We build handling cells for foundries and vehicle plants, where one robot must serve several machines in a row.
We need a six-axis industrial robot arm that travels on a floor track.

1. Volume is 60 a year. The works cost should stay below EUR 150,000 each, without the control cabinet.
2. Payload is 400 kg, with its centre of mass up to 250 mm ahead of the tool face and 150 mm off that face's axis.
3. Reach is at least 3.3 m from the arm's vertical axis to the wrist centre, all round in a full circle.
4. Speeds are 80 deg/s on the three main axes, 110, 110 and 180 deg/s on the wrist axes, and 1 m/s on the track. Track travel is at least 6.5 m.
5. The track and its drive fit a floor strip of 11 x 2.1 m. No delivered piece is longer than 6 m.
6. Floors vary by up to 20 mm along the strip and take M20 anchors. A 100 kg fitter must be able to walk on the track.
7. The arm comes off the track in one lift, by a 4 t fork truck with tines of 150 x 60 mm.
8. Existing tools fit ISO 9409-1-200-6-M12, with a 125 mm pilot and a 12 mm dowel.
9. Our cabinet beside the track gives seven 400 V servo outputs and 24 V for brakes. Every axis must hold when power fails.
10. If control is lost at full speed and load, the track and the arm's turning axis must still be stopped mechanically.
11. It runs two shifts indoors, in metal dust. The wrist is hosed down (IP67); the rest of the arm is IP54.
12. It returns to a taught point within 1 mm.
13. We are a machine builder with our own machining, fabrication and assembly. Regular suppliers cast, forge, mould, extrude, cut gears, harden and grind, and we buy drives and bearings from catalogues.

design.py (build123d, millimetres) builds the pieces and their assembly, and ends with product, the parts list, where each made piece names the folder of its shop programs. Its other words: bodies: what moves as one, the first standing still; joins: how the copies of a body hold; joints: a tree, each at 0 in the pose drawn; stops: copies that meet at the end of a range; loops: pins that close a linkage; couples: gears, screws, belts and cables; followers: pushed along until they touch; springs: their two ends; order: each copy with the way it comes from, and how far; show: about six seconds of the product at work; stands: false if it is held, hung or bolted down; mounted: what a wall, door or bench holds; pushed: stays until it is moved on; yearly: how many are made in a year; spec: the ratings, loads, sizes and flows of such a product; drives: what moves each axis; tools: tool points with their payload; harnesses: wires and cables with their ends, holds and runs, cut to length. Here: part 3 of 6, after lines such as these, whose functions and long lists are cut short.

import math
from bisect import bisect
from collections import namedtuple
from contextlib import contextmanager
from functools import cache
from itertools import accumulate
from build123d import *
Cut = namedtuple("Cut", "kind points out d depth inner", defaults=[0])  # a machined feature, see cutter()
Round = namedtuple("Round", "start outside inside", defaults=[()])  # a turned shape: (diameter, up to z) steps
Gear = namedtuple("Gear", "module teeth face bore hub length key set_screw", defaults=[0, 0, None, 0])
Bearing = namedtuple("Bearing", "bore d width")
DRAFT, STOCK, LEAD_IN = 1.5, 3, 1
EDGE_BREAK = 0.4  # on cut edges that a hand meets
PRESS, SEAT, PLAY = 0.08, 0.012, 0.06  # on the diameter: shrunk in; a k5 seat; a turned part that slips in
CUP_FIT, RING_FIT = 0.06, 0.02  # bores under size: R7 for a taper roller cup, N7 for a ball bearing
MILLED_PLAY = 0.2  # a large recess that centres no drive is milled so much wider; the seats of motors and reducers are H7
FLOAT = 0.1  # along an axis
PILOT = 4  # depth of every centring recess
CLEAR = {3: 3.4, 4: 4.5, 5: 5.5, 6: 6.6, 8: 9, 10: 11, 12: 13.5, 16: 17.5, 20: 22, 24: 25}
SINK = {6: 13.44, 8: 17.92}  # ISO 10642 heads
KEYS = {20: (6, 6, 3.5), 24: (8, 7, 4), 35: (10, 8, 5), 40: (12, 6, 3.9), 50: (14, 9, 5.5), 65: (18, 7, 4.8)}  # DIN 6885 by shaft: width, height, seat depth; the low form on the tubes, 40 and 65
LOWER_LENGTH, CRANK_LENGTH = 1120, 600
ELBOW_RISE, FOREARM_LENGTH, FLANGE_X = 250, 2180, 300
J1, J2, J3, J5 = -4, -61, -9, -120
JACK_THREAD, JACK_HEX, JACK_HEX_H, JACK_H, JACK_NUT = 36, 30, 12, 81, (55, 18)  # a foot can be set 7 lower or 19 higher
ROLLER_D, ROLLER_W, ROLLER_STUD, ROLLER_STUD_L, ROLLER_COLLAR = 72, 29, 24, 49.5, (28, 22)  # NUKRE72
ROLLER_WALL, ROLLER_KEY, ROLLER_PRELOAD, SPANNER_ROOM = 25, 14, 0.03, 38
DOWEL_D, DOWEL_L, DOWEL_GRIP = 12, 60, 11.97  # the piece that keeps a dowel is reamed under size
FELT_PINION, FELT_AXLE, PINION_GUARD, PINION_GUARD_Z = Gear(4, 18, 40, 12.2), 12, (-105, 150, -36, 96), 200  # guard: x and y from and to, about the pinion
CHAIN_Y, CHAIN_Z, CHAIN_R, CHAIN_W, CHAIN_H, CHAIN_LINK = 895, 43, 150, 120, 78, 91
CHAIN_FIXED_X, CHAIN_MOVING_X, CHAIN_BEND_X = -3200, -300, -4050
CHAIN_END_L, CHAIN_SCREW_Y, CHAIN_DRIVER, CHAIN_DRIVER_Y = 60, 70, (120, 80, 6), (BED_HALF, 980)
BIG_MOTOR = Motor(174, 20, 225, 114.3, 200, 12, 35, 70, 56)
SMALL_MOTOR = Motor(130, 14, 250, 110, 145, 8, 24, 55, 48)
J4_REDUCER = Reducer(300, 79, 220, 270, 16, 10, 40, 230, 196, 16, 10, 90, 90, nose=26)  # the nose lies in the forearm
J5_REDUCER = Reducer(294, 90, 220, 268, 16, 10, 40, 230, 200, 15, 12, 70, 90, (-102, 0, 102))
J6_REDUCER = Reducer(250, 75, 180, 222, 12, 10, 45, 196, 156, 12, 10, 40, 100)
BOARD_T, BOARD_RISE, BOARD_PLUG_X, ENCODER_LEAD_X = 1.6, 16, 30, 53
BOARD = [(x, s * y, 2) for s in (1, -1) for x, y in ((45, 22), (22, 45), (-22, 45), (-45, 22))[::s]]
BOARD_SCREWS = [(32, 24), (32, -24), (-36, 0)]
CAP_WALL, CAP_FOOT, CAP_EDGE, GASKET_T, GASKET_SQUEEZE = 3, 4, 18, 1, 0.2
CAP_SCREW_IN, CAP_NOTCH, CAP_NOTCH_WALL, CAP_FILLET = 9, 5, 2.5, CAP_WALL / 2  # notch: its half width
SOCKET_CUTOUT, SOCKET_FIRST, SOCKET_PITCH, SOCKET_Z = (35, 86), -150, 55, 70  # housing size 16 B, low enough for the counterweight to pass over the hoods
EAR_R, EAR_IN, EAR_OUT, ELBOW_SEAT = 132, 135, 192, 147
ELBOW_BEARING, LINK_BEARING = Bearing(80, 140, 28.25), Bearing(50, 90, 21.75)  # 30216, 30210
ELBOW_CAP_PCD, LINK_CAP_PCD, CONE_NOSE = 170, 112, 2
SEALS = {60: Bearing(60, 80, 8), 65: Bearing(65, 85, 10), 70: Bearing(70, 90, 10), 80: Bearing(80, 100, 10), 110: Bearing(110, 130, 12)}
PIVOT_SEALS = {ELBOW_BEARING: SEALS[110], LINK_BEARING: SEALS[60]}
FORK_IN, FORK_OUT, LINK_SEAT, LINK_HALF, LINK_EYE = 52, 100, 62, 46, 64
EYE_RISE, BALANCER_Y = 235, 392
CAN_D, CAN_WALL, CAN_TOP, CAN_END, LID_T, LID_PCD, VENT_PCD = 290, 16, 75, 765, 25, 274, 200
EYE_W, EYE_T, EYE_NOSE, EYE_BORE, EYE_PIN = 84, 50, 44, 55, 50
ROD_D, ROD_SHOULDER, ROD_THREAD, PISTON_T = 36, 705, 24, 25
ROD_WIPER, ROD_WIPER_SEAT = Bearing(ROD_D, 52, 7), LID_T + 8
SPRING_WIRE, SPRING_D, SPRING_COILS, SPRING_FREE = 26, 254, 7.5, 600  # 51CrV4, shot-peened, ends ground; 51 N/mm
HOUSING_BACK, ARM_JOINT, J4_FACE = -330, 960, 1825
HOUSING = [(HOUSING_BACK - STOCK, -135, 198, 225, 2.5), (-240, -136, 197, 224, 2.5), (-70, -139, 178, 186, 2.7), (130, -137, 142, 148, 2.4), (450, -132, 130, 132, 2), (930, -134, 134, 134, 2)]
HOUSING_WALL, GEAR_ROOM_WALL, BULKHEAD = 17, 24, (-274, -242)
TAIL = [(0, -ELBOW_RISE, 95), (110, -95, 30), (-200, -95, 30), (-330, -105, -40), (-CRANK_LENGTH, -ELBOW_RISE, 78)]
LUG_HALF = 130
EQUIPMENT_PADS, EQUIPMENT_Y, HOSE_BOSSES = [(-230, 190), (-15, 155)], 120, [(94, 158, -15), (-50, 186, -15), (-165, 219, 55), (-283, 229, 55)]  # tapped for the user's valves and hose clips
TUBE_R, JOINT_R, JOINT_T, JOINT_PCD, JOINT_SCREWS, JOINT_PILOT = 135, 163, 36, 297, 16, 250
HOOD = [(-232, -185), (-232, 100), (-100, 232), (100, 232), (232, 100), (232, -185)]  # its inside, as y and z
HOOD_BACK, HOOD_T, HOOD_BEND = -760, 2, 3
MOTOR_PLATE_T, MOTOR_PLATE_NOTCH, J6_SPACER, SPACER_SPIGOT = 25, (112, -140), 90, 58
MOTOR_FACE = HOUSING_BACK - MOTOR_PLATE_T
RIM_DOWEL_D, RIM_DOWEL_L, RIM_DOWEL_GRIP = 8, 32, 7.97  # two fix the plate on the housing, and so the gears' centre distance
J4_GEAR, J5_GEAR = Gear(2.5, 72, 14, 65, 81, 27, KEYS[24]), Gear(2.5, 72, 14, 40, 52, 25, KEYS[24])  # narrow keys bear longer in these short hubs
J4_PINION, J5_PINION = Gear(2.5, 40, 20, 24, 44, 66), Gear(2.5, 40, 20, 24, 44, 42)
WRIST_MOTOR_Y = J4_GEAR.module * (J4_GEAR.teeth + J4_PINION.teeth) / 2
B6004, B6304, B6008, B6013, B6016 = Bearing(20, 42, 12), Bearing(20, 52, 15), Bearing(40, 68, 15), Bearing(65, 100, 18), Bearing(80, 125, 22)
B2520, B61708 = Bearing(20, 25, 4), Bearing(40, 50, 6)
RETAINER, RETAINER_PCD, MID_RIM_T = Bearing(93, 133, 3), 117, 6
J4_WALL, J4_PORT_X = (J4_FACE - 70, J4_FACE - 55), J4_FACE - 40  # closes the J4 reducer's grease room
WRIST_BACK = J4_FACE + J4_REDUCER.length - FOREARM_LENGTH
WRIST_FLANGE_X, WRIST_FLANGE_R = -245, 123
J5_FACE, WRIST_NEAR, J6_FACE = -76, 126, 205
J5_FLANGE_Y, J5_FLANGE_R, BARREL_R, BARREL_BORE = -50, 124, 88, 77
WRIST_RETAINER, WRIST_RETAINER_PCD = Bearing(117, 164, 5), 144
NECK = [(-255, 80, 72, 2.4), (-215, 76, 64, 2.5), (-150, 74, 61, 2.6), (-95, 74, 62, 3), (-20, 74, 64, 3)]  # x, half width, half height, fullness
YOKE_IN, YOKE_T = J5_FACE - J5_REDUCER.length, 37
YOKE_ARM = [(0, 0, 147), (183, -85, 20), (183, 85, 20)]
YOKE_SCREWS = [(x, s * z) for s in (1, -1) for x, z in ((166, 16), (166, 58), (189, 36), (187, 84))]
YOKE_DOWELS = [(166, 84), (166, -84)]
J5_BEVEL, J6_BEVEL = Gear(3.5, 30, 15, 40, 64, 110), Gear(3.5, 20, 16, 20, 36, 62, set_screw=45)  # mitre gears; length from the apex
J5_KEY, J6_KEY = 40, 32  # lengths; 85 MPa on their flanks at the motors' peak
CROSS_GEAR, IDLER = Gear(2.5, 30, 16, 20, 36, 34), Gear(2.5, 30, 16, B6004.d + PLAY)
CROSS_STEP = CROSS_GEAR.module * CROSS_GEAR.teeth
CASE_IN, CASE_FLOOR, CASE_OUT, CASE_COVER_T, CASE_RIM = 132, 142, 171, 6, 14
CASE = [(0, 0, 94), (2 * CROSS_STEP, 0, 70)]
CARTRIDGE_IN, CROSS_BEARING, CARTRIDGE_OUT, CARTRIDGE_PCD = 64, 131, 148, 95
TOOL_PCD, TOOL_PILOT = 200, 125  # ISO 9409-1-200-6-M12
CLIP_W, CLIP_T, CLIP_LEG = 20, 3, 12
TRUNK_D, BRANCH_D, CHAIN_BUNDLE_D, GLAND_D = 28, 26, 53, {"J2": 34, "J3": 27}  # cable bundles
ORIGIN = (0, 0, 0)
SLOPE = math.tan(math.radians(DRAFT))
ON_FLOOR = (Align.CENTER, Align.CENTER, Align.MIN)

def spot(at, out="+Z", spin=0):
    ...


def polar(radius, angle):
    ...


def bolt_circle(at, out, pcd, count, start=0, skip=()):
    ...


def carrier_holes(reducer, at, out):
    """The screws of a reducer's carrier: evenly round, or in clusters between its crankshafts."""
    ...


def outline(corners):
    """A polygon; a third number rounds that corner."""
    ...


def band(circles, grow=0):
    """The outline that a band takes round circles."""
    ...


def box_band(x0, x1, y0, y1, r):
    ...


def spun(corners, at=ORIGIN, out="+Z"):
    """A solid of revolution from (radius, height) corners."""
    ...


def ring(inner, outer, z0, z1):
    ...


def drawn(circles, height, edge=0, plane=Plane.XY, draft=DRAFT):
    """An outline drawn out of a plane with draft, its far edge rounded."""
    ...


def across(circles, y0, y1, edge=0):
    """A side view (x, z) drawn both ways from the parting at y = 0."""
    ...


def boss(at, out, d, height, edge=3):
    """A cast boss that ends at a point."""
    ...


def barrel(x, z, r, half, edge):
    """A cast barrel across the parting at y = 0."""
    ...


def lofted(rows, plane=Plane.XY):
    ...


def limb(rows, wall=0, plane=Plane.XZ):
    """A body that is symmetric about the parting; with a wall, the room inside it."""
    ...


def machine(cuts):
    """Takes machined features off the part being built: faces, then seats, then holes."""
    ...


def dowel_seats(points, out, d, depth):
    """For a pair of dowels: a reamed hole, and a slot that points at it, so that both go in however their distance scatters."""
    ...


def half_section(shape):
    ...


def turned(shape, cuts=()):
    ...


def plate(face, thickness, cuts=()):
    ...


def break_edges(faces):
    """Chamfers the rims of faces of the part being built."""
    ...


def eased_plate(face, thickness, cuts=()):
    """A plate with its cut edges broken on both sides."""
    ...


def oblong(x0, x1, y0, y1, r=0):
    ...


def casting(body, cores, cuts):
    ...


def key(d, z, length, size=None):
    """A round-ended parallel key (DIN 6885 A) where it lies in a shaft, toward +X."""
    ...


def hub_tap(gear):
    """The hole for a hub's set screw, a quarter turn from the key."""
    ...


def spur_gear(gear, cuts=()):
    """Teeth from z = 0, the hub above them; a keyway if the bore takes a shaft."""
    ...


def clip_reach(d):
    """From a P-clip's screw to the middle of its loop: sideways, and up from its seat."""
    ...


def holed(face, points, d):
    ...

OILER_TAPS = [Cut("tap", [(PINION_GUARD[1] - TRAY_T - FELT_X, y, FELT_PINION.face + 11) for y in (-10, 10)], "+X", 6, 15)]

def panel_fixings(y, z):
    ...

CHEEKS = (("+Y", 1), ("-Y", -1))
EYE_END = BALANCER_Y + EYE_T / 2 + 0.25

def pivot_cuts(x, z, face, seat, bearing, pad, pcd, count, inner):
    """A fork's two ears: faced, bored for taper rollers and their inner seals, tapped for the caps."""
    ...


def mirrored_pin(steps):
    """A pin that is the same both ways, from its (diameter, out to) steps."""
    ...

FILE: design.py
ELBOW_NUT_AT, LINK_NUT_AT = ELBOW_SEAT + ELBOW_BEARING.width, LINK_SEAT + LINK_BEARING.width
ELBOW_THREAD, LINK_THREAD = (ELBOW_NUT_AT + 2, 192), (LINK_NUT_AT + 1, 98)
ELBOW_PIN = mirrored_pin([(80 + PRESS, LUG_HALF), (80, ELBOW_NUT_AT - 4), (77, ELBOW_THREAD[0]), (80, ELBOW_THREAD[1]), (70, EYE_END - EYE_T - 0.5), (EYE_PIN - PLAY, EYE_END)])
ELBOW_PIN_CUTS = [Cut("tap", [(0, 0, s * EYE_END)], out, 16, 30) for out, s in (("+Z", 1), ("-Z", -1))]
LINK_PIN = mirrored_pin([(50 + PRESS, LINK_HALF), (50, LINK_NUT_AT - 3), (47.6, LINK_THREAD[0]), (50, LINK_THREAD[1])])
# The lock nuts draw the cones against these rings, which place the eye and, faced to fit, set the preload.
ELBOW_SPACER = Round(LUG_HALF, [(PIVOT_SEALS[ELBOW_BEARING].bore, ELBOW_SEAT), (96, ELBOW_SEAT + CONE_NOSE)], [(ELBOW_BEARING.bore + 2 * PLAY, ELBOW_SEAT + CONE_NOSE)])
LINK_SPACER = Round(LINK_HALF, [(PIVOT_SEALS[LINK_BEARING].bore, LINK_SEAT + CONE_NOSE)], [(LINK_BEARING.bore + 2 * PLAY, LINK_SEAT + CONE_NOSE)])
ELBOW_CAP = Round(0, [(200, 14)], [(90, 10), (74, 14)])
ELBOW_CAP_CUTS = [Cut("sink", bolt_circle((0, 0, 14), "+Z", ELBOW_CAP_PCD, 6), "+Z", 8, 16)]
LINK_CAP = Round(0, [(136, 8)])
LINK_CAP_CUTS = [Cut("sink", bolt_circle((0, 0, 8), "+Z", LINK_CAP_PCD, 4), "+Z", 8, 10)]
END_WASHER = Round(0, [(68, 8)], [(CLEAR[16], 8)])


@cache
def make_elbow_pin():
    return turned(ELBOW_PIN, ELBOW_PIN_CUTS)


@cache
def make_link_pin():
    return turned(LINK_PIN)


@cache
def make_elbow_spacer():
    return turned(ELBOW_SPACER)


@cache
def make_link_spacer():
    return turned(LINK_SPACER)


@cache
def make_elbow_cap():
    return turned(ELBOW_CAP, ELBOW_CAP_CUTS)


@cache
def make_link_cap():
    return turned(LINK_CAP, LINK_CAP_CUTS)


@cache
def make_end_washer():
    return turned(END_WASHER)


# ================================================================ balancers: z runs from the elbow pin to the stud
ELBOW_FROM_STUD = (LOWER_LENGTH * math.sin(math.radians(J2)), LOWER_LENGTH * math.cos(math.radians(J2)) - EYE_RISE)
BALANCER_SPAN = math.hypot(*ELBOW_FROM_STUD)
CAN_LENGTH = CAN_END - CAN_TOP - 2 * LID_T
PISTON_AT = BALANCER_SPAN - ROD_SHOULDER
SPRING_FITTED = CAN_END - LID_T - PISTON_AT
CAN_BORE = CAN_D - 2 * CAN_WALL + 0.8  # honed
CAN_CUTS = [Cut("tap", bolt_circle(ORIGIN, "-Z", LID_PCD, 8), "-Z", 8, 20)]
TOP_LID = Round(0, [(CAN_D, LID_T), (CAN_BORE - 0.6, LID_T + PILOT)], [(CLEAR[24], LID_T + PILOT)])
TOP_LID_CUTS = [Cut("hole", bolt_circle(ORIGIN, "-Z", LID_PCD, 8), "-Z", CLEAR[8], LID_T + 2)]
ROD_BOSS = ROD_WIPER_SEAT + ROD_WIPER.width
ROD_LID = Round(0, [(CAN_D, LID_T), (64, ROD_BOSS)], [(ROD_D + 4, ROD_WIPER_SEAT), (ROD_WIPER.d, ROD_BOSS)])
ROD_LID_CUTS = [Cut("hole", bolt_circle((0, 0, LID_T), "+Z", VENT_PCD, 4, 45), "+Z", 11, LID_T + 2)]
PISTON = Round(-PISTON_T, [(CAN_BORE - 0.6, 0)], [(CLEAR[24], 0)])
ROD_LENGTH, ROD_TOP_THREAD, ROD_EYE_THREAD = ROD_SHOULDER - CAN_TOP, 60, 30  # with the arm upright the rod all but meets the top bolt, and the balancer comes off unloaded
ROD = Round(-ROD_TOP_THREAD, [(ROD_THREAD, -6), (20, 0), (ROD_D - PLAY, ROD_LENGTH), (20, ROD_LENGTH + 6), (ROD_THREAD, ROD_LENGTH + ROD_EYE_THREAD)])
EYE_OUTLINE = [(-CAN_TOP, -EYE_W / 2, 4), (EYE_NOSE, -EYE_W / 2, 24), (EYE_NOSE, EYE_W / 2, 24), (-CAN_TOP, EYE_W / 2, 4)]
EYE_CUTS = [Cut("bore", [(0, 0, EYE_T)], "+Z", EYE_BORE, EYE_T + 1), Cut("tap", [(-CAN_TOP, 0, EYE_T / 2)], "-X", ROD_THREAD, 58)]


@cache
def make_balancer_can():
    with BuildPart() as can:
        with BuildSketch():
            Circle(CAN_D / 2)
            Circle(CAN_BORE / 2, mode=Mode.SUBTRACT)
        extrude(amount=CAN_LENGTH)
        machine(CAN_CUTS)
    return can.part


@cache
def make_top_lid():
    return turned(TOP_LID, TOP_LID_CUTS)


@cache
def make_rod_lid():
    return turned(ROD_LID, ROD_LID_CUTS)


@cache
def make_spring_plate():
    return turned(PISTON)


@cache
def make_balancer_rod():
    return turned(ROD)


@cache
def make_balancer_eye():
    return plate(outline(EYE_OUTLINE), EYE_T, EYE_CUTS)


@cache
def make_balancer_spring():
    with BuildPart() as spring:
        with BuildSketch():
            Circle(SPRING_D / 2)
            Circle(SPRING_D / 2 - SPRING_WIRE, mode=Mode.SUBTRACT)
        extrude(amount=SPRING_FITTED)
    return spring.part


# ================================================================ elbow housing and forearm
def rim_point(angle):
    """A place in the middle of the gear room's rim, as y and z."""
    _, low, high, half, fullness = HOUSING[0]
    y, z = (math.copysign(abs(v) ** (2 / fullness), v) for v in polar(1, angle))
    return round(y * (half - GEAR_ROOM_WALL / 2)), round((low + high) / 2 + z * (high - low - GEAR_ROOM_WALL) / 2 - z * SLOPE * abs(y) * half)


RIM_SCREWS = [rim_point(angle) for angle in (22, 55, 90, 125, 158, -44, -72, -108, -136)]
RIM_DOWELS = [rim_point(angle) for angle in (0, 180)]

HOUSING_CUTS = [
    Cut("plane", [(HOUSING_BACK, 0, 40)], "-X", (500, 353), STOCK, 80),
    Cut("face", [(BULKHEAD[0], 0, 0)], "-X", RETAINER.d + 2, STOCK, 66),
    Cut("bore", [(BULKHEAD[0], 0, 0)], "-X", B6013.d - RING_FIT, B6013.width, 66),
    Cut("bore", [(BULKHEAD[0] + B6013.width, 0, 0)], "-X", SEALS[65].d, SEALS[65].width + 1, 66),
    Cut("tap", bolt_circle((BULKHEAD[0], 0, 0), "-X", RETAINER_PCD, 4, 45), "-X", 6, 14),
    Cut("tap", [(HOUSING_BACK, y, z) for y, z in RIM_SCREWS], "-X", 8, 24),
    Cut("ream", [(HOUSING_BACK, y, z) for y, z in RIM_DOWELS], "-X", RIM_DOWEL_GRIP, RIM_DOWEL_L / 2 + 2),
    Cut("face", [(ARM_JOINT, 0, 0)], "+X", 350, 6, 220),
    Cut("bore", [(ARM_JOINT, 0, 0)], "+X", JOINT_PILOT, PILOT + MID_RIM_T + FLOAT, 226),
    Cut("tap", bolt_circle((ARM_JOINT, 0, 0), "+X", JOINT_PCD, JOINT_SCREWS, 180 / JOINT_SCREWS), "+X", 12, 28),
    Cut("tap", [(x, s * EQUIPMENT_Y, z) for x, z in EQUIPMENT_PADS for s in (1, -1)], "+Z", 12, 20),
    Cut("tap", HOSE_BOSSES, "+Y", 8, 14),
    *[Cut("face", [(0, s * LUG_HALF, -ELBOW_RISE)], out, 160, STOCK, 66) for out, s in CHEEKS],
    *[Cut("bore", [(0, s * LUG_HALF, -ELBOW_RISE)], out, ELBOW_BEARING.bore, LUG_HALF - FORK_IN + 1, 68) for out, s in CHEEKS],
    *pivot_cuts(-CRANK_LENGTH, -ELBOW_RISE, FORK_OUT, LINK_SEAT, LINK_BEARING, 160, LINK_CAP_PCD, 4, 74)]


def flange_profile(x0, x1, r):
    """A cast flange about X, with draft on both faces."""
    return [(0, x0 - SLOPE * r), (r, x0, 5), (r, x1), (0, x1 + SLOPE * r)]


@cache
def elbow_housing_body():
    with BuildPart() as housing:
        add(limb(HOUSING))
        add(spun(flange_profile(ARM_JOINT - JOINT_T - 4, ARM_JOINT + 2, JOINT_R), out="+X"))
        add(across(TAIL, 4 - FORK_OUT, FORK_OUT - 4, 10))
        add([across(box_band(x - 24, x + 24, 110, z, 12), -EQUIPMENT_Y - 22, EQUIPMENT_Y + 22, 5) for x, z in EQUIPMENT_PADS])
        add([boss(at, "+Y", 26, 20) for at in HOSE_BOSSES])
        add(barrel(0, -ELBOW_RISE, 78, LUG_HALF + STOCK, 4))
        add(barrel(-CRANK_LENGTH, -ELBOW_RISE, 74, FORK_OUT + STOCK, 2))
    return housing.part


@cache
def elbow_housing_cores():
    gap = [(170, -370, 20), (170, -170, 20), (-320, -190, 20), (-500, -185, -20), (-560, -130, 20), (-700, -130, 20), (-700, -370, 20)]
    with BuildPart() as room:
        add(limb([(BULKHEAD[1], *HOUSING[1][1:]), *HOUSING[2:], (ARM_JOINT + 90, *HOUSING[-1][1:])], HOUSING_WALL))
        add(spun([(0, BULKHEAD[0] - 20), (35, BULKHEAD[0] - 20), (35, BULKHEAD[1] + 20), (0, BULKHEAD[1] + 20)], out="+X"))
        add(limb([(x, *HOUSING[0][1:]) for x in (HOUSING_BACK - 80, BULKHEAD[0] - STOCK)], GEAR_ROOM_WALL))
    with BuildPart() as fork:
        add(across(gap, -FORK_IN, FORK_IN, 6))
        add(barrel(0, -ELBOW_RISE, 38, LUG_HALF + 35, 2))
        add(barrel(-CRANK_LENGTH, -ELBOW_RISE, 39.5, FORK_OUT + 35, 2))
    return [room.part, fork.part]


@cache
def make_elbow_housing():
    return casting(elbow_housing_body(), elbow_housing_cores(), HOUSING_CUTS)


JOINT_HOLES = Cut("hole", bolt_circle((ARM_JOINT, 0, 0), "-X", JOINT_PCD, JOINT_SCREWS, 180 / JOINT_SCREWS), "-X", CLEAR[12], JOINT_T + 2)
J4_PORTS = {"-Y": (J4_PORT_X, -151, 0), "-Z": (J4_PORT_X, 0, -151)}  # for grease: in, out
FOREARM_CUTS = [
    Cut("face", [(ARM_JOINT - PILOT, 0, 0)], "-X", 350, 6, 220),
    Cut("spigot", [(ARM_JOINT, 0, 0)], "-X", 420, PILOT, JOINT_PILOT - MILLED_PLAY),
    JOINT_HOLES,
    Cut("face", [(J4_FACE, 0, 0)], "+X", 330, 6, 200),
    Cut("seat", [(J4_FACE, 0, 0)], "+X", J4_REDUCER.pilot, J4_REDUCER.nose + 2, 206),
    Cut("bore", [(J4_WALL[1], 0, 0)], "+X", SEALS[65].d, SEALS[65].width, 70),
    *[cut for out, at in J4_PORTS.items() for cut in (Cut("tap", [at], out, 6, 10), Cut("hole", [at], out, 4.8, 48))],
    Cut("tap", bolt_circle((J4_FACE, 0, 0), "+X", J4_REDUCER.pcd, J4_REDUCER.count), "+X", 10, 25)]
RIB_END, RIB_T, ZERO_LUG = 1560, 20, (1752, 1800, 170)


@cache
def forearm_body():
    seat = ARM_JOINT + JOINT_T
    with BuildPart() as rib:
        loft([Plane.YZ.offset(x) * outline([(TUBE_R - 12, -RIB_T / 2 - 2), (r, -RIB_T / 2 + 1, 4), (r, RIB_T / 2 - 1, 4), (TUBE_R - 12, RIB_T / 2 + 2)])
              for x, r in ((seat - 5, JOINT_R - 3), (RIB_END, TUBE_R - 1))], ruled=True)
    with BuildPart() as arm:
        add(spun([(0, ARM_JOINT - PILOT - 6), (JOINT_R, ARM_JOINT - PILOT - 1), (JOINT_R, seat, 3), (TUBE_R, seat, 3), (TUBE_R, J4_FACE - 80, 30),
                  (151, J4_FACE - 45, 10), (151, J4_FACE + 2, 5), (0, J4_FACE + 6)], out="+X"))
        add([Rot(angle, 0, 0) * rib.part for angle in range(0, 360, 90)])
        add(across(box_band(ZERO_LUG[0], ZERO_LUG[1], 120, ZERO_LUG[2], 8), -22, 22, 4))
    return arm.part


def forearm_cores():
    r = TUBE_R - HOUSING_WALL
    back, front = J4_WALL
    return [spun([(0, ARM_JOINT - 94), (r, ARM_JOINT - 90), (r, back, 12), (37, back), (37, front), (105, front, 8), (105, J4_FACE + 90), (0, J4_FACE + 94)], out="+X")]


@cache
def make_forearm():
    return casting(forearm_body(), forearm_cores(), FOREARM_CUTS)


# The motor plate and the hood lie with the forearm's y and z as their x and y; the motors' seat is z = 0.
WRIST_MOTORS = [(s * WRIST_MOTOR_Y, 0, 0) for s in (-1, 1)]
HOOD_SCREW_Z = (-130, 55)
PLATE_CLIP, GEAR_ROOM_PORTS = (-190, HOOD[0][1], MOTOR_PLATE_T / 2), [(60, 125, 0), (0, -97, 0)]
MOTOR_PLATE = [(*HOOD[0], 4), *[(*p, 6) for p in HOOD[1:5]], (*HOOD[5], 4), (MOTOR_PLATE_NOTCH[0], HOOD[0][1], 4), (*MOTOR_PLATE_NOTCH, 12),
               (-MOTOR_PLATE_NOTCH[0], MOTOR_PLATE_NOTCH[1], 12), (-MOTOR_PLATE_NOTCH[0], HOOD[0][1], 4)]
MOTOR_PLATE_CUTS = [
    Cut("seat", WRIST_MOTORS, "-Z", SMALL_MOTOR.pilot, MOTOR_PLATE_T + 0.5),
    Cut("bore", [ORIGIN], "-Z", SPACER_SPIGOT, MOTOR_PLATE_T + 0.5),
    *dowel_seats([(y, z, MOTOR_PLATE_T) for y, z in RIM_DOWELS], "+Z", RIM_DOWEL_D, RIM_DOWEL_L / 2 + 2),
    Cut("bore", [(0, 0, MOTOR_PLATE_T)], "+Z", B6008.d + PLAY, B6008.width + 2, SPACER_SPIGOT),
    Cut("tap", [p for at in (*WRIST_MOTORS, ORIGIN) for p in bolt_circle(at, "-Z", SMALL_MOTOR.pcd, 4, 45)], "-Z", 8, 18),
    Cut("hole", [(y, z, 0) for y, z in RIM_SCREWS], "-Z", CLEAR[8], MOTOR_PLATE_T + 1),
    Cut("tap", GEAR_ROOM_PORTS, "-Z", 6, MOTOR_PLATE_T + 2),
    Cut("tap", [PLATE_CLIP], "-Y", 6, 14),
    *[Cut("tap", [(s * HOOD[5][0], z, MOTOR_PLATE_T / 2) for z in HOOD_SCREW_Z], out, 6, 14) for out, s in (("+X", 1), ("-X", -1))]]
SPACER = Round(-PILOT, [(SPACER_SPIGOT - PLAY / 2, 0), (162, J6_SPACER)], [(50, J6_SPACER - 6), (SMALL_MOTOR.pilot, J6_SPACER)])
SPACER_CUTS = [Cut("hole", bolt_circle((0, 0, J6_SPACER), "+Z", SMALL_MOTOR.pcd, 4, 45), "+Z", CLEAR[8], J6_SPACER + 2),
               *[Cut("plane", [(s * 68, 0, J6_SPACER / 2)], out, (200, 140), 14, 80) for out, s in (("+X", 1), ("-X", -1))]]


@cache
def make_motor_plate():
    return plate(outline(MOTOR_PLATE), MOTOR_PLATE_T, MOTOR_PLATE_CUTS)


@cache
def make_motor_spacer():
    return turned(SPACER, SPACER_CUTS)


HOOD_FRONT, HOOD_END = MOTOR_PLATE_T, HOOD_BACK - MOTOR_FACE


def hood_section():
    slant = HOOD_T * math.tan(math.radians(22.5))
    moves = [(-HOOD_T, 0), (-HOOD_T, slant), (-slant, HOOD_T), (slant, HOOD_T), (HOOD_T, slant), (HOOD_T, 0)]
    outer = [(y + dy, z + dz) for (y, z), (dy, dz) in zip(HOOD, moves)]
    bent = lambda points, r: [points[0], *[(*p, r) for p in points[1:5]], points[5]]
    return outline(bent(HOOD, HOOD_BEND) + bent(outer, HOOD_BEND + HOOD_T)[::-1])


@cache
def make_hood():
    with BuildPart() as hood:
        extrude(Plane.XY.offset(HOOD_END) * hood_section(), HOOD_FRONT - HOOD_END)
        break_edges([*hood.faces().filter_by(Plane.XY), *hood.faces().group_by(Axis.Y)[0]])
        machine([Cut("hole", [(-300, z, MOTOR_PLATE_T / 2) for z in HOOD_SCREW_Z], "-X", CLEAR[6], 600)])
    return hood.part


def hood_back_face():
    low = MOTOR_PLATE_NOTCH[1]
    with BuildSketch() as sketch:
        add(outline([(HOOD[0][0], low), *[(*p, HOOD_BEND) for p in HOOD[1:5]], (HOOD[5][0], low)]))
        with GridLocations(150, 30, 2, 5):  # vents
            SlotOverall(110, 8, mode=Mode.SUBTRACT)
    return sketch.face()


@cache
def make_hood_back():
    return eased_plate(hood_back_face(), HOOD_T)


# ================================================================ wrist drive: three nested shafts, z along the forearm
# The aluminium arm grows more than the shafts, so each is held lengthwise at one end only: J4 at the bulkhead, J5 and J6 at their mitre gears.
Shaft = namedtuple("Shaft", "d bore start end seats keys")  # drawn stock 1 over size; seats: (ground to, length) from each end; keys: (z, length, size)
COUPLING_AT, COUPLING_SPLIT, COUPLING = MOTOR_FACE - J6_SPACER + 14, 43, Gear(0, 0, 0, 20, 44, 79)
NEEDLE, THRUST, COLLAR, SHIM = Bearing(20, 28, 20), Bearing(20, 35, 4), Bearing(20, 26, 4), Bearing(20, 28, 2)
WRIST_BEARING_X, J5_TIP = -200, FOREARM_LENGTH - J6_BEVEL.length - THRUST.width
J6_TOE = J6_BEVEL.length - J6_KEY - 3  # from the apex to the end of a small mitre gear's shaft
COLLAR_AT, J6_TIP = J5_TIP - NEEDLE.width - FLOAT - COLLAR.width, FOREARM_LENGTH - J6_TOE
# Sealed ball bearings keep each inner shaft under half of its whirling speed. Their greased rubber sleeves take up the scatter of the next tube's drawn bore, and the growth.
STEADY_AT, STEADY_SQUEEZE = (230, 850, 1470), 0.2
J4_START, J5_START, J6_START = BULKHEAD[0] - J4_GEAR.length, HOUSING_BACK - B6008.width, COUPLING_AT + COUPLING_SPLIT
J4_SEALS_AT = (BULKHEAD[0] + B6013.width + 1, J4_WALL[1] - SEALS[65].width)  # the shaft is hardened under both lips
J4_SHAFT = Shaft(65, 51, J4_START, J4_FACE + 35, [(65 + SEAT, 62), (65 - PLAY / 2, 920)], [(BULKHEAD[0] - 13, 25, J4_GEAR.key), (J4_FACE + 12, 40, KEYS[65])])
J5_SHAFT = Shaft(40, 27, J5_START, J5_TIP, [(40 - PLAY / 2, STEADY_AT[-1] + B61708.width - J5_START), (40 + SEAT, J5_TIP - FOREARM_LENGTH - WRIST_BACK)],
                 [(HOUSING_BACK + 13, 25, J5_GEAR.key), (J5_TIP - 2 - J5_KEY / 2, J5_KEY, KEYS[40])])
J6_SHAFT = Shaft(20, 0, J6_START, J6_TIP, [(20 - PLAY / 2, STEADY_AT[-1] + B2520.width - J6_START), (20 + SEAT, J6_TIP - COLLAR_AT)],
                 [(z, J6_KEY, KEYS[20]) for z in (J6_START + 2 + J6_KEY / 2, J6_TIP - 2 - J6_KEY / 2)])
# The large mitre gear hides the small one's hub, so a washer on the J6 shaft's end keeps that gear; its screw is reached through the wrist's open side.
MITRE_WASHER_D, MITRE_WASHER_T = 26, 6
MITRE_WASHER_CUTS = [Cut("sink", [(0, 0, MITRE_WASHER_T)], "+Z", 6, MITRE_WASHER_T + 2)]
J6_SHAFT_CUTS = [Cut("tap", [(0, 0, J6_TIP)], "+Z", 6, 18)]
MID_AT, MID_T = ARM_JOINT - PILOT - FLOAT - MID_RIM_T, B6013.width + 3
MID_PLATE = Round(0, [(JOINT_PILOT - MILLED_PLAY, MID_RIM_T), (RETAINER.d + 4, MID_T)], [(RETAINER.bore, MID_T - B6013.width), (B6013.d + PLAY, MID_T)])
RETAINER_SCREWS = bolt_circle((0, 0, RETAINER.width), "+Z", RETAINER_PCD, 4, 45)
MID_PLATE_CUTS = [Cut("tap", [(x, y, MID_T) for x, y, _ in RETAINER_SCREWS], "+Z", 6, 14)]
J4_GEAR_CUTS = [hub_tap(J4_GEAR), Cut("hole", [(x, y, 0) for x, y, _ in RETAINER_SCREWS], "-Z", 14, J4_GEAR.face + 2)]  # the retainer's screws go in through these
SLEEVE_D, SLEEVE_RIM, SLEEVE_L = 100, 8, WRIST_BEARING_X - WRIST_BACK - FLOAT
BEARING_SLEEVE = Round(0, [(SLEEVE_D - PLAY, SLEEVE_RIM), (86, 22), (B6008.d - 0.4, SLEEVE_L)], [(B6008.d - RING_FIT, B6008.width), (60, SLEEVE_L)])
GEAR_SPACER = Round(WRIST_BEARING_X + B6008.width, [(49, -J5_BEVEL.length)], [(J5_SHAFT.d + 0.2, -J5_BEVEL.length)])
CROSS_END = CROSS_BEARING + SHIM.width + CROSS_GEAR.length
CIRCLIP_GROOVE, CIRCLIP_SLOT, CIRCLIP_T, CIRCLIP_END = 19, 1.3, 1.2, 3  # DIN 471, 20
CROSS_SHAFT = Round(J6_TOE, [(20 + SEAT, CARTRIDGE_IN + B6304.width), (27, CROSS_BEARING - B6304.width), (20 + SEAT, CROSS_END + CIRCLIP_END)])
CROSS_KEYS = [(z - 1 - J6_KEY / 2, J6_KEY, KEYS[20]) for z in (J6_BEVEL.length, CROSS_END)]
CARTRIDGE = Round(CARTRIDGE_IN, [(B6016.bore - PLAY / 2, CASE_FLOOR), (110, CARTRIDGE_OUT)],
                  [(B6304.d - RING_FIT, CARTRIDGE_IN + B6304.width), (45, CROSS_BEARING - B6304.width - 2 * FLOAT), (B6304.d - RING_FIT, CROSS_BEARING), (B6304.d + 2, CARTRIDGE_OUT)])
CARTRIDGE_CUTS = [Cut("sink", bolt_circle((0, 0, CARTRIDGE_OUT), "+Z", CARTRIDGE_PCD, 4, 45), "+Z", 6, 8)]
IDLER_AT = CROSS_END - IDLER.face
IDLER_GROOVE = IDLER_AT + 2 + B6004.width
IDLER_PIN = Round(CASE_FLOOR - PILOT + 0.5, [(20 - PLAY, CASE_FLOOR), (36, IDLER_AT - 2), (25, IDLER_AT + 2), (20 + SEAT, IDLER_GROOVE + CIRCLIP_END)])
IDLER_PIN_CUTS = [Cut("tap", [(0, 0, IDLER_PIN.start)], "-Z", 8, 17)]


def circlip_groove(z):
    return ring(CIRCLIP_GROOVE, 22, z, z + CIRCLIP_SLOT)


def long_shaft(shaft):
    (rear, rear_length), (front, front_length) = shaft.seats
    steps = [(rear, shaft.start + rear_length), (shaft.d + 1, shaft.end - front_length), (front, shaft.end)]
    with BuildPart() as piece:
        for (d, end), start in zip(steps, (shaft.start, steps[0][1], steps[1][1])):
            with BuildSketch(Plane.XY.offset(start)):
                Circle(d / 2)
                if shaft.bore:
                    Circle(shaft.bore / 2, mode=Mode.SUBTRACT)
            extrude(amount=end - start)
        add([key(shaft.d, *seat) for seat in shaft.keys], mode=Mode.SUBTRACT)
    return piece.part


@cache
def make_j4_shaft():
    return long_shaft(J4_SHAFT)


@cache
def make_j5_shaft():
    with BuildPart() as shaft:
        add(long_shaft(J5_SHAFT))
        machine([Cut("recess", [(0, 0, J5_SHAFT.end)], "+Z", NEEDLE.d - RING_FIT, NEEDLE.width)])
    return shaft.part


@cache
def make_j6_shaft():
    with BuildPart() as shaft:
        add(long_shaft(J6_SHAFT))
        machine(J6_SHAFT_CUTS)
    return shaft.part


def mitre_washer_face():
    return Circle(MITRE_WASHER_D / 2).face()


@cache
def make_mitre_washer():
    return plate(mitre_washer_face(), MITRE_WASHER_T, MITRE_WASHER_CUTS)


@cache
def make_j4_gear():
    return spur_gear(J4_GEAR, J4_GEAR_CUTS)


@cache
def make_j5_gear():
    return spur_gear(J5_GEAR, [hub_tap(J5_GEAR)])


@cache
def make_j4_pinion():
    return spur_gear(J4_PINION, [hub_tap(J4_PINION)])


@cache
def make_j5_pinion():
    return spur_gear(J5_PINION, [hub_tap(J5_PINION)])


@cache
def make_cross_gear():
    return spur_gear(CROSS_GEAR)


@cache
def make_idler_gear():
    return spur_gear(IDLER)


@cache
def make_cross_shaft():
    with BuildPart() as shaft:
        revolve(half_section(CROSS_SHAFT), Axis.Z)
        add([circlip_groove(CROSS_END), *(key(20, *seat) for seat in CROSS_KEYS)], mode=Mode.SUBTRACT)
    return shaft.part


@cache
def make_bearing_cartridge():
    return turned(CARTRIDGE, CARTRIDGE_CUTS)


@cache
def make_idler_pin():
    with BuildPart() as pin:
        revolve(half_section(IDLER_PIN), Axis.Z)
        add(circlip_groove(IDLER_GROOVE), mode=Mode.SUBTRACT)
        machine(IDLER_PIN_CUTS)
    return pin.part


@cache
def make_middle_plate():
    return turned(MID_PLATE, MID_PLATE_CUTS)


def retainer_face():
    with BuildSketch() as sketch:
        Circle(RETAINER.d / 2)
        Circle(RETAINER.bore / 2, mode=Mode.SUBTRACT)
        with Locations(*(p[:2] for p in RETAINER_SCREWS)):
            Circle(CLEAR[6] / 2, mode=Mode.SUBTRACT)
    return sketch.face()


@cache
def make_bearing_retainer():
    return plate(retainer_face(), RETAINER.width)


@cache
def make_bearing_sleeve():
    return turned(BEARING_SLEEVE)


@cache
def make_gear_spacer():
    return turned(GEAR_SPACER)


# ================================================================ wrist
WRIST_FLANGE_HOLES = Cut("hole", bolt_circle((WRIST_BACK, 0, 0), "-X", J4_REDUCER.carrier_pcd, J4_REDUCER.carrier_count), "-X", CLEAR[10], WRIST_FLANGE_X - WRIST_BACK + 2)
WRIST_PORTS = [(0, 10, BARREL_R - 3), (-hub_tap(J5_BEVEL).points[0][2], 0, 56)]  # the large mitre gear's set screw is reached through the second
J5_CARRIER_HOLES = Cut("hole", carrier_holes(J5_REDUCER, (0, J5_FACE, 0), "-Y"), "-Y", CLEAR[12], J5_FLANGE_Y - J5_FACE + 2)
WRIST_RETAINER_CUTS = [Cut("sink", bolt_circle((0, 0, WRIST_RETAINER.width), "+Z", WRIST_RETAINER_PCD, 4, 45), "+Z", 6, WRIST_RETAINER.width + 2)]
WRIST_CUTS = [
    Cut("face", [(WRIST_BACK - PILOT, 0, 0)], "-X", 270, 6, 50),
    Cut("seat", [(WRIST_BACK - PILOT, 0, 0)], "-X", J4_REDUCER.carrier, PILOT, 90),
    Cut("bore", [(WRIST_BACK, 0, 0)], "-X", SLEEVE_D, SLEEVE_RIM + 0.5, 90),
    Cut("bore", [(WRIST_BEARING_X, 0, 0)], "-X", B6008.d - RING_FIT, B6008.width, 58),
    WRIST_FLANGE_HOLES,
    Cut("face", [(0, J5_FACE - PILOT, 0)], "-Y", 270, 6, 130),
    Cut("seat", [(0, J5_FACE - PILOT, 0)], "-Y", J5_REDUCER.carrier, PILOT, 140),
    J5_CARRIER_HOLES,
    Cut("face", [(0, WRIST_NEAR, 0)], "+Y", 200, 5, 80),
    Cut("bore", [(0, WRIST_NEAR, 0)], "+Y", B6016.d + PLAY, B6016.width, 86),
    Cut("bore", [(0, WRIST_NEAR - B6016.width, 0)], "+Y", SEALS[80].d, SEALS[80].width + 1, 86),
    Cut("tap", bolt_circle((0, WRIST_NEAR, 0), "+Y", WRIST_RETAINER_PCD, 4, 45), "+Y", 6, 15),
    *[cut for at in WRIST_PORTS for cut in (Cut("face", [at], "+Z", 16, 9), Cut("tap", [at], "+Z", 6, 17))]]


@cache
def wrist_body_body():
    with BuildPart() as wrist:
        add(lofted([(x, -w, w, -h, h, fullness) for x, w, h, fullness in NECK]))
        add(spun([(0, J5_FACE - PILOT - 6), (J5_FLANGE_R, J5_FACE - PILOT - 2), (J5_FLANGE_R, J5_FLANGE_Y, 12), (BARREL_R, J5_FLANGE_Y, 2), (BARREL_R, WRIST_NEAR + 2, 6), (0, WRIST_NEAR + 5)], out="+Y"))
        add(spun([(0, WRIST_BACK - PILOT - 6), (WRIST_FLANGE_R, WRIST_BACK - PILOT - 2), (WRIST_FLANGE_R, WRIST_FLANGE_X, 13), (0, WRIST_FLANGE_X)], out="+X"))
    return wrist.part


@cache
def wrist_body_cores():
    with BuildPart() as room:
        add(spun([(0, -134), (BARREL_BORE, -130), (BARREL_BORE, 90, 12), (44, 90), (44, 170), (0, 172)], out="+Y"))
        add(spun([(0, -332), (46, -330), (46, WRIST_BEARING_X, 4), (30, WRIST_BEARING_X), (30, -170), (42, -155), (42, -40), (0, -40)], out="+X"))
    return [room.part]


@cache
def make_wrist_body():
    return casting(wrist_body_body(), wrist_body_cores(), WRIST_CUTS)


def wrist_retainer_face():
    return holed(Circle(WRIST_RETAINER.d / 2).face(), [(0, 0)], WRIST_RETAINER.bore)


@cache
def make_wrist_retainer():
    return plate(wrist_retainer_face(), WRIST_RETAINER.width, WRIST_RETAINER_CUTS)


YOKE_GRIP, YOKE_DRAFT = 27, 3
YOKE_HOLES = Cut("hole", [(x, y, YOKE_GRIP) for x, y in YOKE_SCREWS], "+Z", CLEAR[12], YOKE_GRIP + 5)
YOKE_ARM_CUTS = [
    Cut("plane", [(28, 0, 0)], "-Z", (420, 340), STOCK, 80),
    Cut("seat", [ORIGIN], "-Z", J5_REDUCER.pilot, PILOT + 1),
    Cut("tap", bolt_circle(ORIGIN, "-Z", J5_REDUCER.pcd, J5_REDUCER.count), "-Z", 10, 23),
    Cut("face", [(0, 0, YOKE_GRIP)], "+Z", 156, YOKE_T - YOKE_GRIP),
    Cut("face", YOKE_HOLES.points, "+Z", 22, YOKE_T - YOKE_GRIP),
    *dowel_seats([(x, y, 0) for x, y in YOKE_DOWELS], "-Z", DOWEL_D, YOKE_T + 2),
    YOKE_HOLES]


@cache
def yoke_arm_body():
    return drawn(YOKE_ARM, YOKE_T + STOCK, 12, Plane.XY.offset(-STOCK), YOKE_DRAFT)


@cache
def make_yoke_arm():
    with BuildPart() as arm:
        add(casting(yoke_arm_body(), [], YOKE_ARM_CUTS))
        chamfer(arm.faces().sort_by(Axis.Z)[0].outer_wire().edges(), EDGE_BREAK)
    return arm.part


J6_CROSS_X, J6_PORTS = 2 * CROSS_STEP, [(194, s * 22, 120) for s in (1, -1)]
J6_HOUSING_CUTS = [
    Cut("plane", [(J6_FACE, -18, 0)], "+X", (380, 290), STOCK, 80),
    Cut("seat", [(J6_FACE, 0, 0)], "+X", J6_REDUCER.pilot, PILOT + 1, 70),
    Cut("tap", bolt_circle((J6_FACE, 0, 0), "+X", J6_REDUCER.pcd, J6_REDUCER.count, skip=[0]), "+X", 10, 18),
    Cut("plane", [(160, YOKE_IN, 0)], "-Y", (150, 270), 5, 80),
    Cut("tap", [(x, YOKE_IN, z) for x, z in YOKE_SCREWS], "-Y", 12, 24),
    Cut("ream", [(x, YOKE_IN, z) for x, z in YOKE_DOWELS], "-Y", DOWEL_GRIP, DOWEL_L - YOKE_T + 4),
    Cut("face", J6_PORTS, "+Z", 14, 8), Cut("tap", J6_PORTS, "+Z", 6, 10), Cut("hole", J6_PORTS, "+Z", 4.8, 54),
    Cut("face", [(J6_CROSS_X, CASE_IN, 0)], "+Y", 160, 5),
    Cut("bore", [(J6_CROSS_X, CASE_IN, 0)], "+Y", B6016.bore, 42, 72),
    Cut("tap", bolt_circle((J6_CROSS_X, CASE_IN, 0), "+Y", CARTRIDGE_PCD, 4, 45), "+Y", 6, 18)]


@cache
def j6_housing_body():
    front = J6_FACE + STOCK
    wide = outline([(front, -106), (front, 106), (152, 103, 10), (152, -103, 10)])
    narrow = outline([(front, -56), (front, 56), (98, 52, 48), (98, -52, 48)])
    ends = outline([(front, YOKE_IN - 5), (front, CASE_IN + 5), (90, CASE_IN + 2), (90, YOKE_IN - 2)])
    with BuildPart() as housing:
        extrude(Plane.XZ * wide, 180)
        extrude(Plane.XZ * narrow, -170)
        extrude(ends, 150, both=True, mode=Mode.INTERSECT)
        add(spun([(0, 126), (46, 126, 10), (125, 183, 6), (126, front), (0, front)], out="+X"))
    return housing.part


@cache
def j6_housing_cores():
    with BuildPart() as room:
        add(spun([(0, 138), (36, 138, 6), (72, 166, 10), (72, 250), (0, 250)], out="+X"))
        add(spun([(0, 14), (42, 14, 5), (42, CASE_IN - 40), (37, CASE_IN - 40), (37, CASE_IN + 30), (0, CASE_IN + 30)], (J6_CROSS_X, 0, 0), "+Y"))
    return [room.part]


@cache
def make_j6_housing():
    return casting(j6_housing_body(), j6_housing_cores(), J6_HOUSING_CUTS)


# The gear case and its cover lie with the yoke's y as their z.
CASE_AXES = [(x, 0, CASE_FLOOR) for x in (0, J6_CROSS_X)]
CASE_WAIST = tuple((a + b) / 2 for a, b in zip(*CASE))
CASE_SCREWS = [(x + dx, dy) for (x, _, r), angles in zip((*CASE, CASE_WAIST), ((75, 127, 180, -127, -75), (75, 0, -75), (75, -75))) for dx, dy in (polar(r - CASE_RIM / 2, a) for a in angles)]
CASE_CUTS = [
    Cut("bore", CASE_AXES, "+Z", B6016.bore, CASE_FLOOR - CASE_IN + 0.5),
    Cut("bore", [(CROSS_STEP, 0, CASE_FLOOR)], "+Z", 20, PILOT),
    Cut("sink", [(CROSS_STEP, 0, CASE_IN)], "-Z", 8, 8),
    Cut("tap", bolt_circle(CASE_AXES[0], "+Z", CARTRIDGE_PCD, 4, 45), "+Z", 6, 12),
    Cut("hole", bolt_circle(CASE_AXES[1], "+Z", CARTRIDGE_PCD, 4, 45), "+Z", CLEAR[6], 11),
    Cut("tap", [(x, y, CASE_OUT) for x, y in CASE_SCREWS], "+Z", 6, 15)]


@cache
def make_gear_case():
    with BuildPart() as case:
        extrude(Plane.XY.offset(CASE_IN) * band(CASE), CASE_OUT - CASE_IN)
        extrude(Plane.XY.offset(CASE_FLOOR) * band(CASE, -CASE_RIM), CASE_OUT - CASE_FLOOR, mode=Mode.SUBTRACT)
        machine(CASE_CUTS)
    return case.part


COVER_PORTS = [(-62, 0, CASE_COVER_T), (120, 46, CASE_COVER_T)]
GEAR_COVER_CUTS = [Cut("tap", COVER_PORTS, "+Z", 6, CASE_COVER_T + 2)]


def gear_cover_face():
    with BuildSketch() as sketch:
        add(band(CASE))
        with Locations(*CASE_SCREWS):
            Circle(CLEAR[6] / 2, mode=Mode.SUBTRACT)
    return sketch.face()


@cache
def make_gear_cover():
    return eased_plate(gear_cover_face(), CASE_COVER_T, GEAR_COVER_CUTS)


FLANGE_T = FLANGE_X - J6_FACE - J6_REDUCER.length
FLANGE_GRIP = 9
TOOL_FLANGE = Round(-PILOT, [(J6_REDUCER.d, FLANGE_T)], [(J6_REDUCER.carrier + PLAY, 0), (50, FLANGE_T - 8), (TOOL_PILOT, FLANGE_T)])
FLANGE_HOLES = Cut("hole", bolt_circle((0, 0, FLANGE_GRIP), "+Z", J6_REDUCER.carrier_pcd, J6_REDUCER.carrier_count), "+Z", CLEAR[10], FLANGE_GRIP + 1)
TOOL_FLANGE_CUTS = [
    Cut("face", FLANGE_HOLES.points, "+Z", 18, FLANGE_T - FLANGE_GRIP), FLANGE_HOLES,
    Cut("tap", bolt_circle((0, 0, FLANGE_T), "+Z", TOOL_PCD, 6, 30), "+Z", 12, FLANGE_T + PILOT + 4),
    Cut("ream", [(TOOL_PCD / 2, 0, FLANGE_T)], "+Z", 12, 12)]


@cache
def make_tool_flange():
    return turned(TOOL_FLANGE, TOOL_FLANGE_CUTS)


# ================================================================ encoders: z runs out from the motor's back
def octagon(flats, r=0):
    return outline([(*polar(flats / 2 / math.cos(math.radians(22.5)), 22.5 + 45 * k), *([r] if r else [])) for k in range(8)])


def cap_screws(motor, z=0):
    return bolt_circle((0, 0, z), "+Z", motor.square - 2 * CAP_SCREW_IN, 4, 45)


def cap_notches(motor, grow):
    """The four recesses for the screw heads; grown, the walls round them."""
    half = CAP_NOTCH + grow
    with BuildPart() as notch:
        add(drawn(box_band(motor.square / 2 - CAP_SCREW_IN - half, motor.square, -half, half, half - 0.5), motor.cap, 0, Plane.XY.offset(0 if grow else CAP_FOOT), -0.6))
        if not grow:
            fillet(notch.faces().sort_by(Axis.Z)[0].edges(), CAP_FILLET)
    return [Rot(0, 0, angle) * notch.part for angle in range(45, 360, 90)]


@cache
def cap_cores(motor):
    with BuildPart() as room:
        extrude(octagon(motor.square - 2 * CAP_WALL, 30 - CAP_WALL), motor.cap - CAP_WALL, taper=DRAFT)
        fillet(room.faces().sort_by(Axis.Z)[-1].edges(), CAP_EDGE - CAP_WALL)
        dome, walls = room.part, cap_notches(motor, CAP_NOTCH_WALL)
        add(walls, mode=Mode.SUBTRACT)
        fillet(new_edges(dome, *walls, combined=room.part).filter_by(lambda edge: edge.center().Z > CAP_FILLET), CAP_FILLET)
    return [room.part]


@cache
def encoder_cap(motor):
    with BuildPart() as cap:
        extrude(octagon(motor.square, 30), motor.cap, taper=DRAFT)
        fillet(cap.faces().sort_by(Axis.Z)[-1].edges(), CAP_EDGE)
        add([*cap_cores(motor), *cap_notches(motor, 0)], mode=Mode.SUBTRACT)
        machine([Cut("hole", cap_screws(motor, CAP_FOOT), "+Z", CLEAR[4], CAP_FOOT)])
    return cap.part


def make_large_encoder_cap():
    return encoder_cap(BIG_MOTOR)


def make_small_encoder_cap():
    return encoder_cap(SMALL_MOTOR)


def gasket_face(motor):
    wide, narrow = motor.square / 2 - 7, (motor.square / 2 - 16) * math.sqrt(2) - motor.square / 2 + 7
    with BuildSketch() as sketch:
        add(holed(octagon(motor.square, 30), [p[:2] for p in cap_screws(motor)], CLEAR[4]))
        add(outline([(x, s * y, 4) for s in (1, -1) for x, y in ((wide, narrow), (narrow, wide), (-narrow, wide), (-wide, narrow))[::s]]), mode=Mode.SUBTRACT)
    return sketch.face()


@cache
def make_large_cap_gasket():
    return plate(gasket_face(BIG_MOTOR), GASKET_T)


@cache
def make_small_cap_gasket():
    return plate(gasket_face(SMALL_MOTOR), GASKET_T)


@cache
def make_encoder_board():
    return plate(outline(BOARD), BOARD_T, [Cut("hole", [(x, y, 0) for x, y in BOARD_SCREWS], "-Z", 3.2, BOARD_T + 1)])


# ================================================================ bought parts
RUN = 0.04  # between the moving parts of a unit
CAP_HEAD = {3: 5.5, 4: 7, 6: 10, 8: 13, 10: 16, 12: 18, 16: 24, 20: 30, 24: 36}
SOCKET = {3: 2.5, 4: 3, 6: 5, 8: 6, 10: 8, 12: 10, 16: 14, 20: 17}
HEXAGON = {6: (10, 4, 5.2), 16: (24, 10, 14.8), 20: (30, 12.5, 18), 24: (36, 15, 21.5)}  # flats, head, nut


def hexagon(flats, z):
    return Plane.XY.offset(z) * outline([polar(flats / math.sqrt(3), 60 * k) for k in range(6)])

@cache
def make_screw(standard, m, length):
    shank = [(0, -length), (m / 2 - 0.5, -length), (m / 2, 0.5 - length)]
    with BuildPart() as screw:
        if standard == "ISO4017":
            add(spun([*shank, (m / 2, 0), (0, 0)]))
            extrude(hexagon(HEXAGON[m][0], 0), HEXAGON[m][1])
            return screw.part
        head = {"ISO4762": [(m / 2, 0), (CAP_HEAD[m] / 2, 0), (CAP_HEAD[m] / 2, 0.9 * m), (CAP_HEAD[m] / 2 - 0.1 * m, m)],
                "ISO7380": [(m / 2, 0), (0.875 * m, 0), (0.85 * m, 0.2 * m), (0.45 * m, 0.55 * m)],
                "ISO4026": [(m / 2, 0)]}.get(standard) or [(m / 2, (m - SINK[m]) / 2), (SINK[m] / 2, 0)]
        top = head[-1][1]
        add(spun([*shank, *head, (0, top)]))
        extrude(hexagon(SOCKET[m] if standard == "ISO4762" else round((0.5 if standard == "ISO4026" else 0.65) * m), top), -0.4 * m, mode=Mode.SUBTRACT)
    return screw.part


@cache
def make_nut(m):
    return plate(holed(hexagon(HEXAGON[m][0], 0), [(0, 0)], m), HEXAGON[m][2])


@cache
def make_nylon_nut(m):
    flats, _, height = HEXAGON[m]
    with BuildPart() as nut:
        add(make_nut(m))
        add(ring(m, 0.88 * flats, height, height + 0.3 * m))
    return nut.part


@cache
def make_lock_nut(m, d, width):
    with BuildPart() as nut:
        add(ring(m, d, 0, width))
        with PolarLocations(d / 2, 4):
            Box(6, 7, width, align=ON_FLOOR, mode=Mode.SUBTRACT)
    return nut.part


@cache
def make_washer(bore, d, width):
    return plate(holed(Circle(d / 2), [(0, 0)], bore), width)


@cache
def make_sleeve(bore, d, width):
    return turned(Round(0, [(d, width)], [(bore, width)]))


@cache
def make_ring(size):
    return ring(size.bore + PLAY, size.d, 0, size.width)


@cache
def make_pin(d, length):
    return turned(Round(0, [(d, length)]))


@cache
def make_circlip():
    with BuildPart() as circlip:
        with BuildSketch():
            with Locations((0, 0.5)):
                Circle(CIRCLIP_GROOVE / 2 + 2.1)
            with Locations((0, -9.5)):
                RectangleRounded(11.6, 7, 2)
            Circle(CIRCLIP_GROOVE / 2, mode=Mode.SUBTRACT)
            with Locations((0, -10)):
                Rectangle(3.6, 10, mode=Mode.SUBTRACT)
            with Locations((3.8, -10.8), (-3.8, -10.8)):
                Circle(1, mode=Mode.SUBTRACT)
        extrude(amount=CIRCLIP_T)
    return circlip.part


@cache
def make_shaft_seal(bore, d, width):
    r, out = bore / 2, d / 2
    return spun([(r + 1, 0), (out, 0), (out, width), (out - 2, width), (out - 2, 2), (r + 3.5, 2), (r + 3.5, width - 1), (r, width - 1), (r, width - 4)])


@cache
def make_key(d, length, size=None):
    return Solid(key(d, 0, length, size).wrapped)


def raceway(bearing, gap):
    """The face between a ball bearing's rings; the balls count with the inner ring."""
    r, w, ball = (bearing.bore + bearing.d) / 4 + gap, bearing.width, min(bearing.width, (bearing.d - bearing.bore) / 2) / 4
    return [(r, 0), (r, w / 2 - ball - gap), (r + ball, w / 2 - ball / 2 - gap), (r + ball, w / 2 + ball / 2 + gap), (r, w / 2 + ball + gap), (r, w)]


@cache
def make_outer_ring(bearing):
    land = (bearing.d - bearing.bore) / 8
    race, r = raceway(bearing, RUN), bearing.d / 2
    return spun([(r, bearing.width), (r, 0), (r - land, 0), *race[1:-1], (r - land, bearing.width)])


@cache
def make_inner_ring(bearing):
    land = (bearing.d - bearing.bore) / 8
    race, r = raceway(bearing, 0), bearing.bore / 2
    return spun([(r, bearing.width), (r, 0), (r + land, 0), *race[1:-1], (r + land, bearing.width)])


def taper_race(bearing, gap):
    depth = bearing.d - bearing.bore
    return [(bearing.d / 2 - depth / 5 + gap, 0), (bearing.d / 2 - depth / 10 + gap, 0.78 * bearing.width)]


@cache
def make_taper_cup(bearing):
    small, large = taper_race(bearing, RUN)
    return spun([small, *[(bearing.d / 2, z) for z in (0, large[1])], large])


@cache
def make_taper_cone(bearing):
    small, large = taper_race(bearing, 0)
    nose = (small[0] + (large[0] - small[0]) * CONE_NOSE / large[1], CONE_NOSE)
    return spun([(bearing.bore / 2, nose[1]), nose, large, (small[0] - 4, bearing.width), (bearing.bore / 2, bearing.width)])


@cache
def make_roller_stud():
    collar, length = ROLLER_COLLAR
    with BuildPart() as stud:
        add(spun([(0, -ROLLER_STUD_L), (ROLLER_STUD / 2, -ROLLER_STUD_L), (ROLLER_STUD / 2, -length), (collar / 2, -length), (collar / 2, 0),
                  (22, 0), (22, 4), (16, 4), (16, ROLLER_W - 2), (22, ROLLER_W - 2), (22, ROLLER_W + 2), (0, ROLLER_W + 2)]))
        extrude(hexagon(ROLLER_KEY, -ROLLER_STUD_L), 8, mode=Mode.SUBTRACT)
    return stud.part


@cache
def make_roller():
    return spun([(22.5, 1), (ROLLER_D / 2, 1), (ROLLER_D / 2, ROLLER_W + 1), (22.5, ROLLER_W + 1), (22.5, ROLLER_W - 2 - RUN), (16 + RUN, ROLLER_W - 2 - RUN), (16 + RUN, 4 + RUN), (22.5, 4 + RUN)])


@cache
def make_levelling_bush():
    with BuildPart() as bush:
        add(ring(0, JACK_THREAD, 0, JACK_H - JACK_HEX_H))
        extrude(hexagon(JACK_HEX, JACK_H - JACK_HEX_H), JACK_HEX_H)
        add(ring(0, 21, 0, JACK_H), mode=Mode.SUBTRACT)
    return bush.part


@cache
def make_levelling_nut():
    return plate(holed(hexagon(JACK_NUT[0], 0), [(0, 0)], JACK_THREAD), JACK_NUT[1])


@cache
def make_felt_pinion():
    return spur_gear(FELT_PINION)


@cache
def make_lubricator():
    """The cartridge feeds the felt pinion through the holder and its hollow axle."""
    (wall, _, middle), r, top = OILER_TAPS[0].points[0], FELT_AXLE / 2, FELT_PINION.face + FLOAT
    with BuildPart() as holder:
        add(spun([(0, -4), (r + 5, -4), (r + 5, -FLOAT), (r, -FLOAT), (r, top), (r + 5, top), (r + 5, middle), (0, middle)]))
        extrude(Plane.XY.offset(middle) * oblong(-14, wall, -18, 18), 8, both=True)
        add(spun([(0, 0), (8, 0), (8, 14), (25, 28), (25, 78, 6), (0, 78)], (wall / 2, 0, middle)))
        machine(OILER_TAPS)
    return holder.part


@cache
def make_buffer(d, height, m, stud):
    return spun([(0, -stud), (m / 2, -stud), (m / 2, 0), (d / 2, 0), (d / 2, height, 5), (0, height)])


@cache
def make_eye_bolt():
    with BuildPart() as bolt:
        add(spun([(0, -36), (12, -36), (12, 0), (25, 0), (25, 8), (16, 18), (0, 18)]))
        with Locations((0, 0, 46)):
            Torus(35, 10, rotation=(90, 0, 0))
    return bolt.part


@cache
def make_grease_nipple():
    with BuildPart() as nipple:
        add(spun([(0, -5.5), (3, -5.5), (3, 3), (2.2, 6), (3.25, 8), (2, 10.5), (0, 10.5)]))
        extrude(hexagon(7, 0), 3)
    return nipple.part


@cache
def make_p_clip(d):
    """The bundle runs along x; the screw is at the origin."""
    y, z = clip_reach(d)
    with BuildPart() as clip:
        extrude(oblong(-CLIP_W / 2, CLIP_W / 2, -8, y + 1), CLIP_T - 0.5)
        add(spot((0, y, z), "+X") * ring(d, d + 2 * CLIP_T - 1, -CLIP_W / 2, CLIP_W / 2))
        Cylinder(CLEAR[6] / 2, 2 * CLIP_T, mode=Mode.SUBTRACT)
    return clip.part


@cache
def make_panel_unit(width, height, depth):
    """A bulkhead socket or the battery box, on its flange."""
    with BuildPart() as unit:
        extrude(holed(oblong(-width / 2, width / 2, -56.5, 56.5, 4), panel_fixings(0, 0), CLEAR[4]), 4)
        extrude(oblong(-width / 2, width / 2, -height / 2, height / 2, 5), depth)
        extrude(oblong(1 - SOCKET_CUTOUT[0] / 2, SOCKET_CUTOUT[0] / 2 - 1, 1 - SOCKET_CUTOUT[1] / 2, SOCKET_CUTOUT[1] / 2 - 1, 3), -8)
    return unit.part


@cache
def make_chain_end():
    with BuildPart() as bracket:
        extrude(Plane.YZ * holed(oblong(-CHAIN_W / 2, CHAIN_W / 2, -CHAIN_H / 2, CHAIN_H / 2), [(0, 0)], CHAIN_BUNDLE_D), CHAIN_END_L)
        foot = holed(oblong(0, CHAIN_END_L, -CHAIN_SCREW_Y - 9, CHAIN_SCREW_Y + 9, 3), [(CHAIN_END_L / 2, s * CHAIN_SCREW_Y) for s in (1, -1)], CLEAR[6])
        extrude(Plane.XY.offset(-CHAIN_H / 2) * foot, 9)
    return bracket.part


CHAIN_RUNS = (CHAIN_FIXED_X - CHAIN_BEND_X, math.pi * CHAIN_R, CHAIN_MOVING_X - CHAIN_BEND_X)
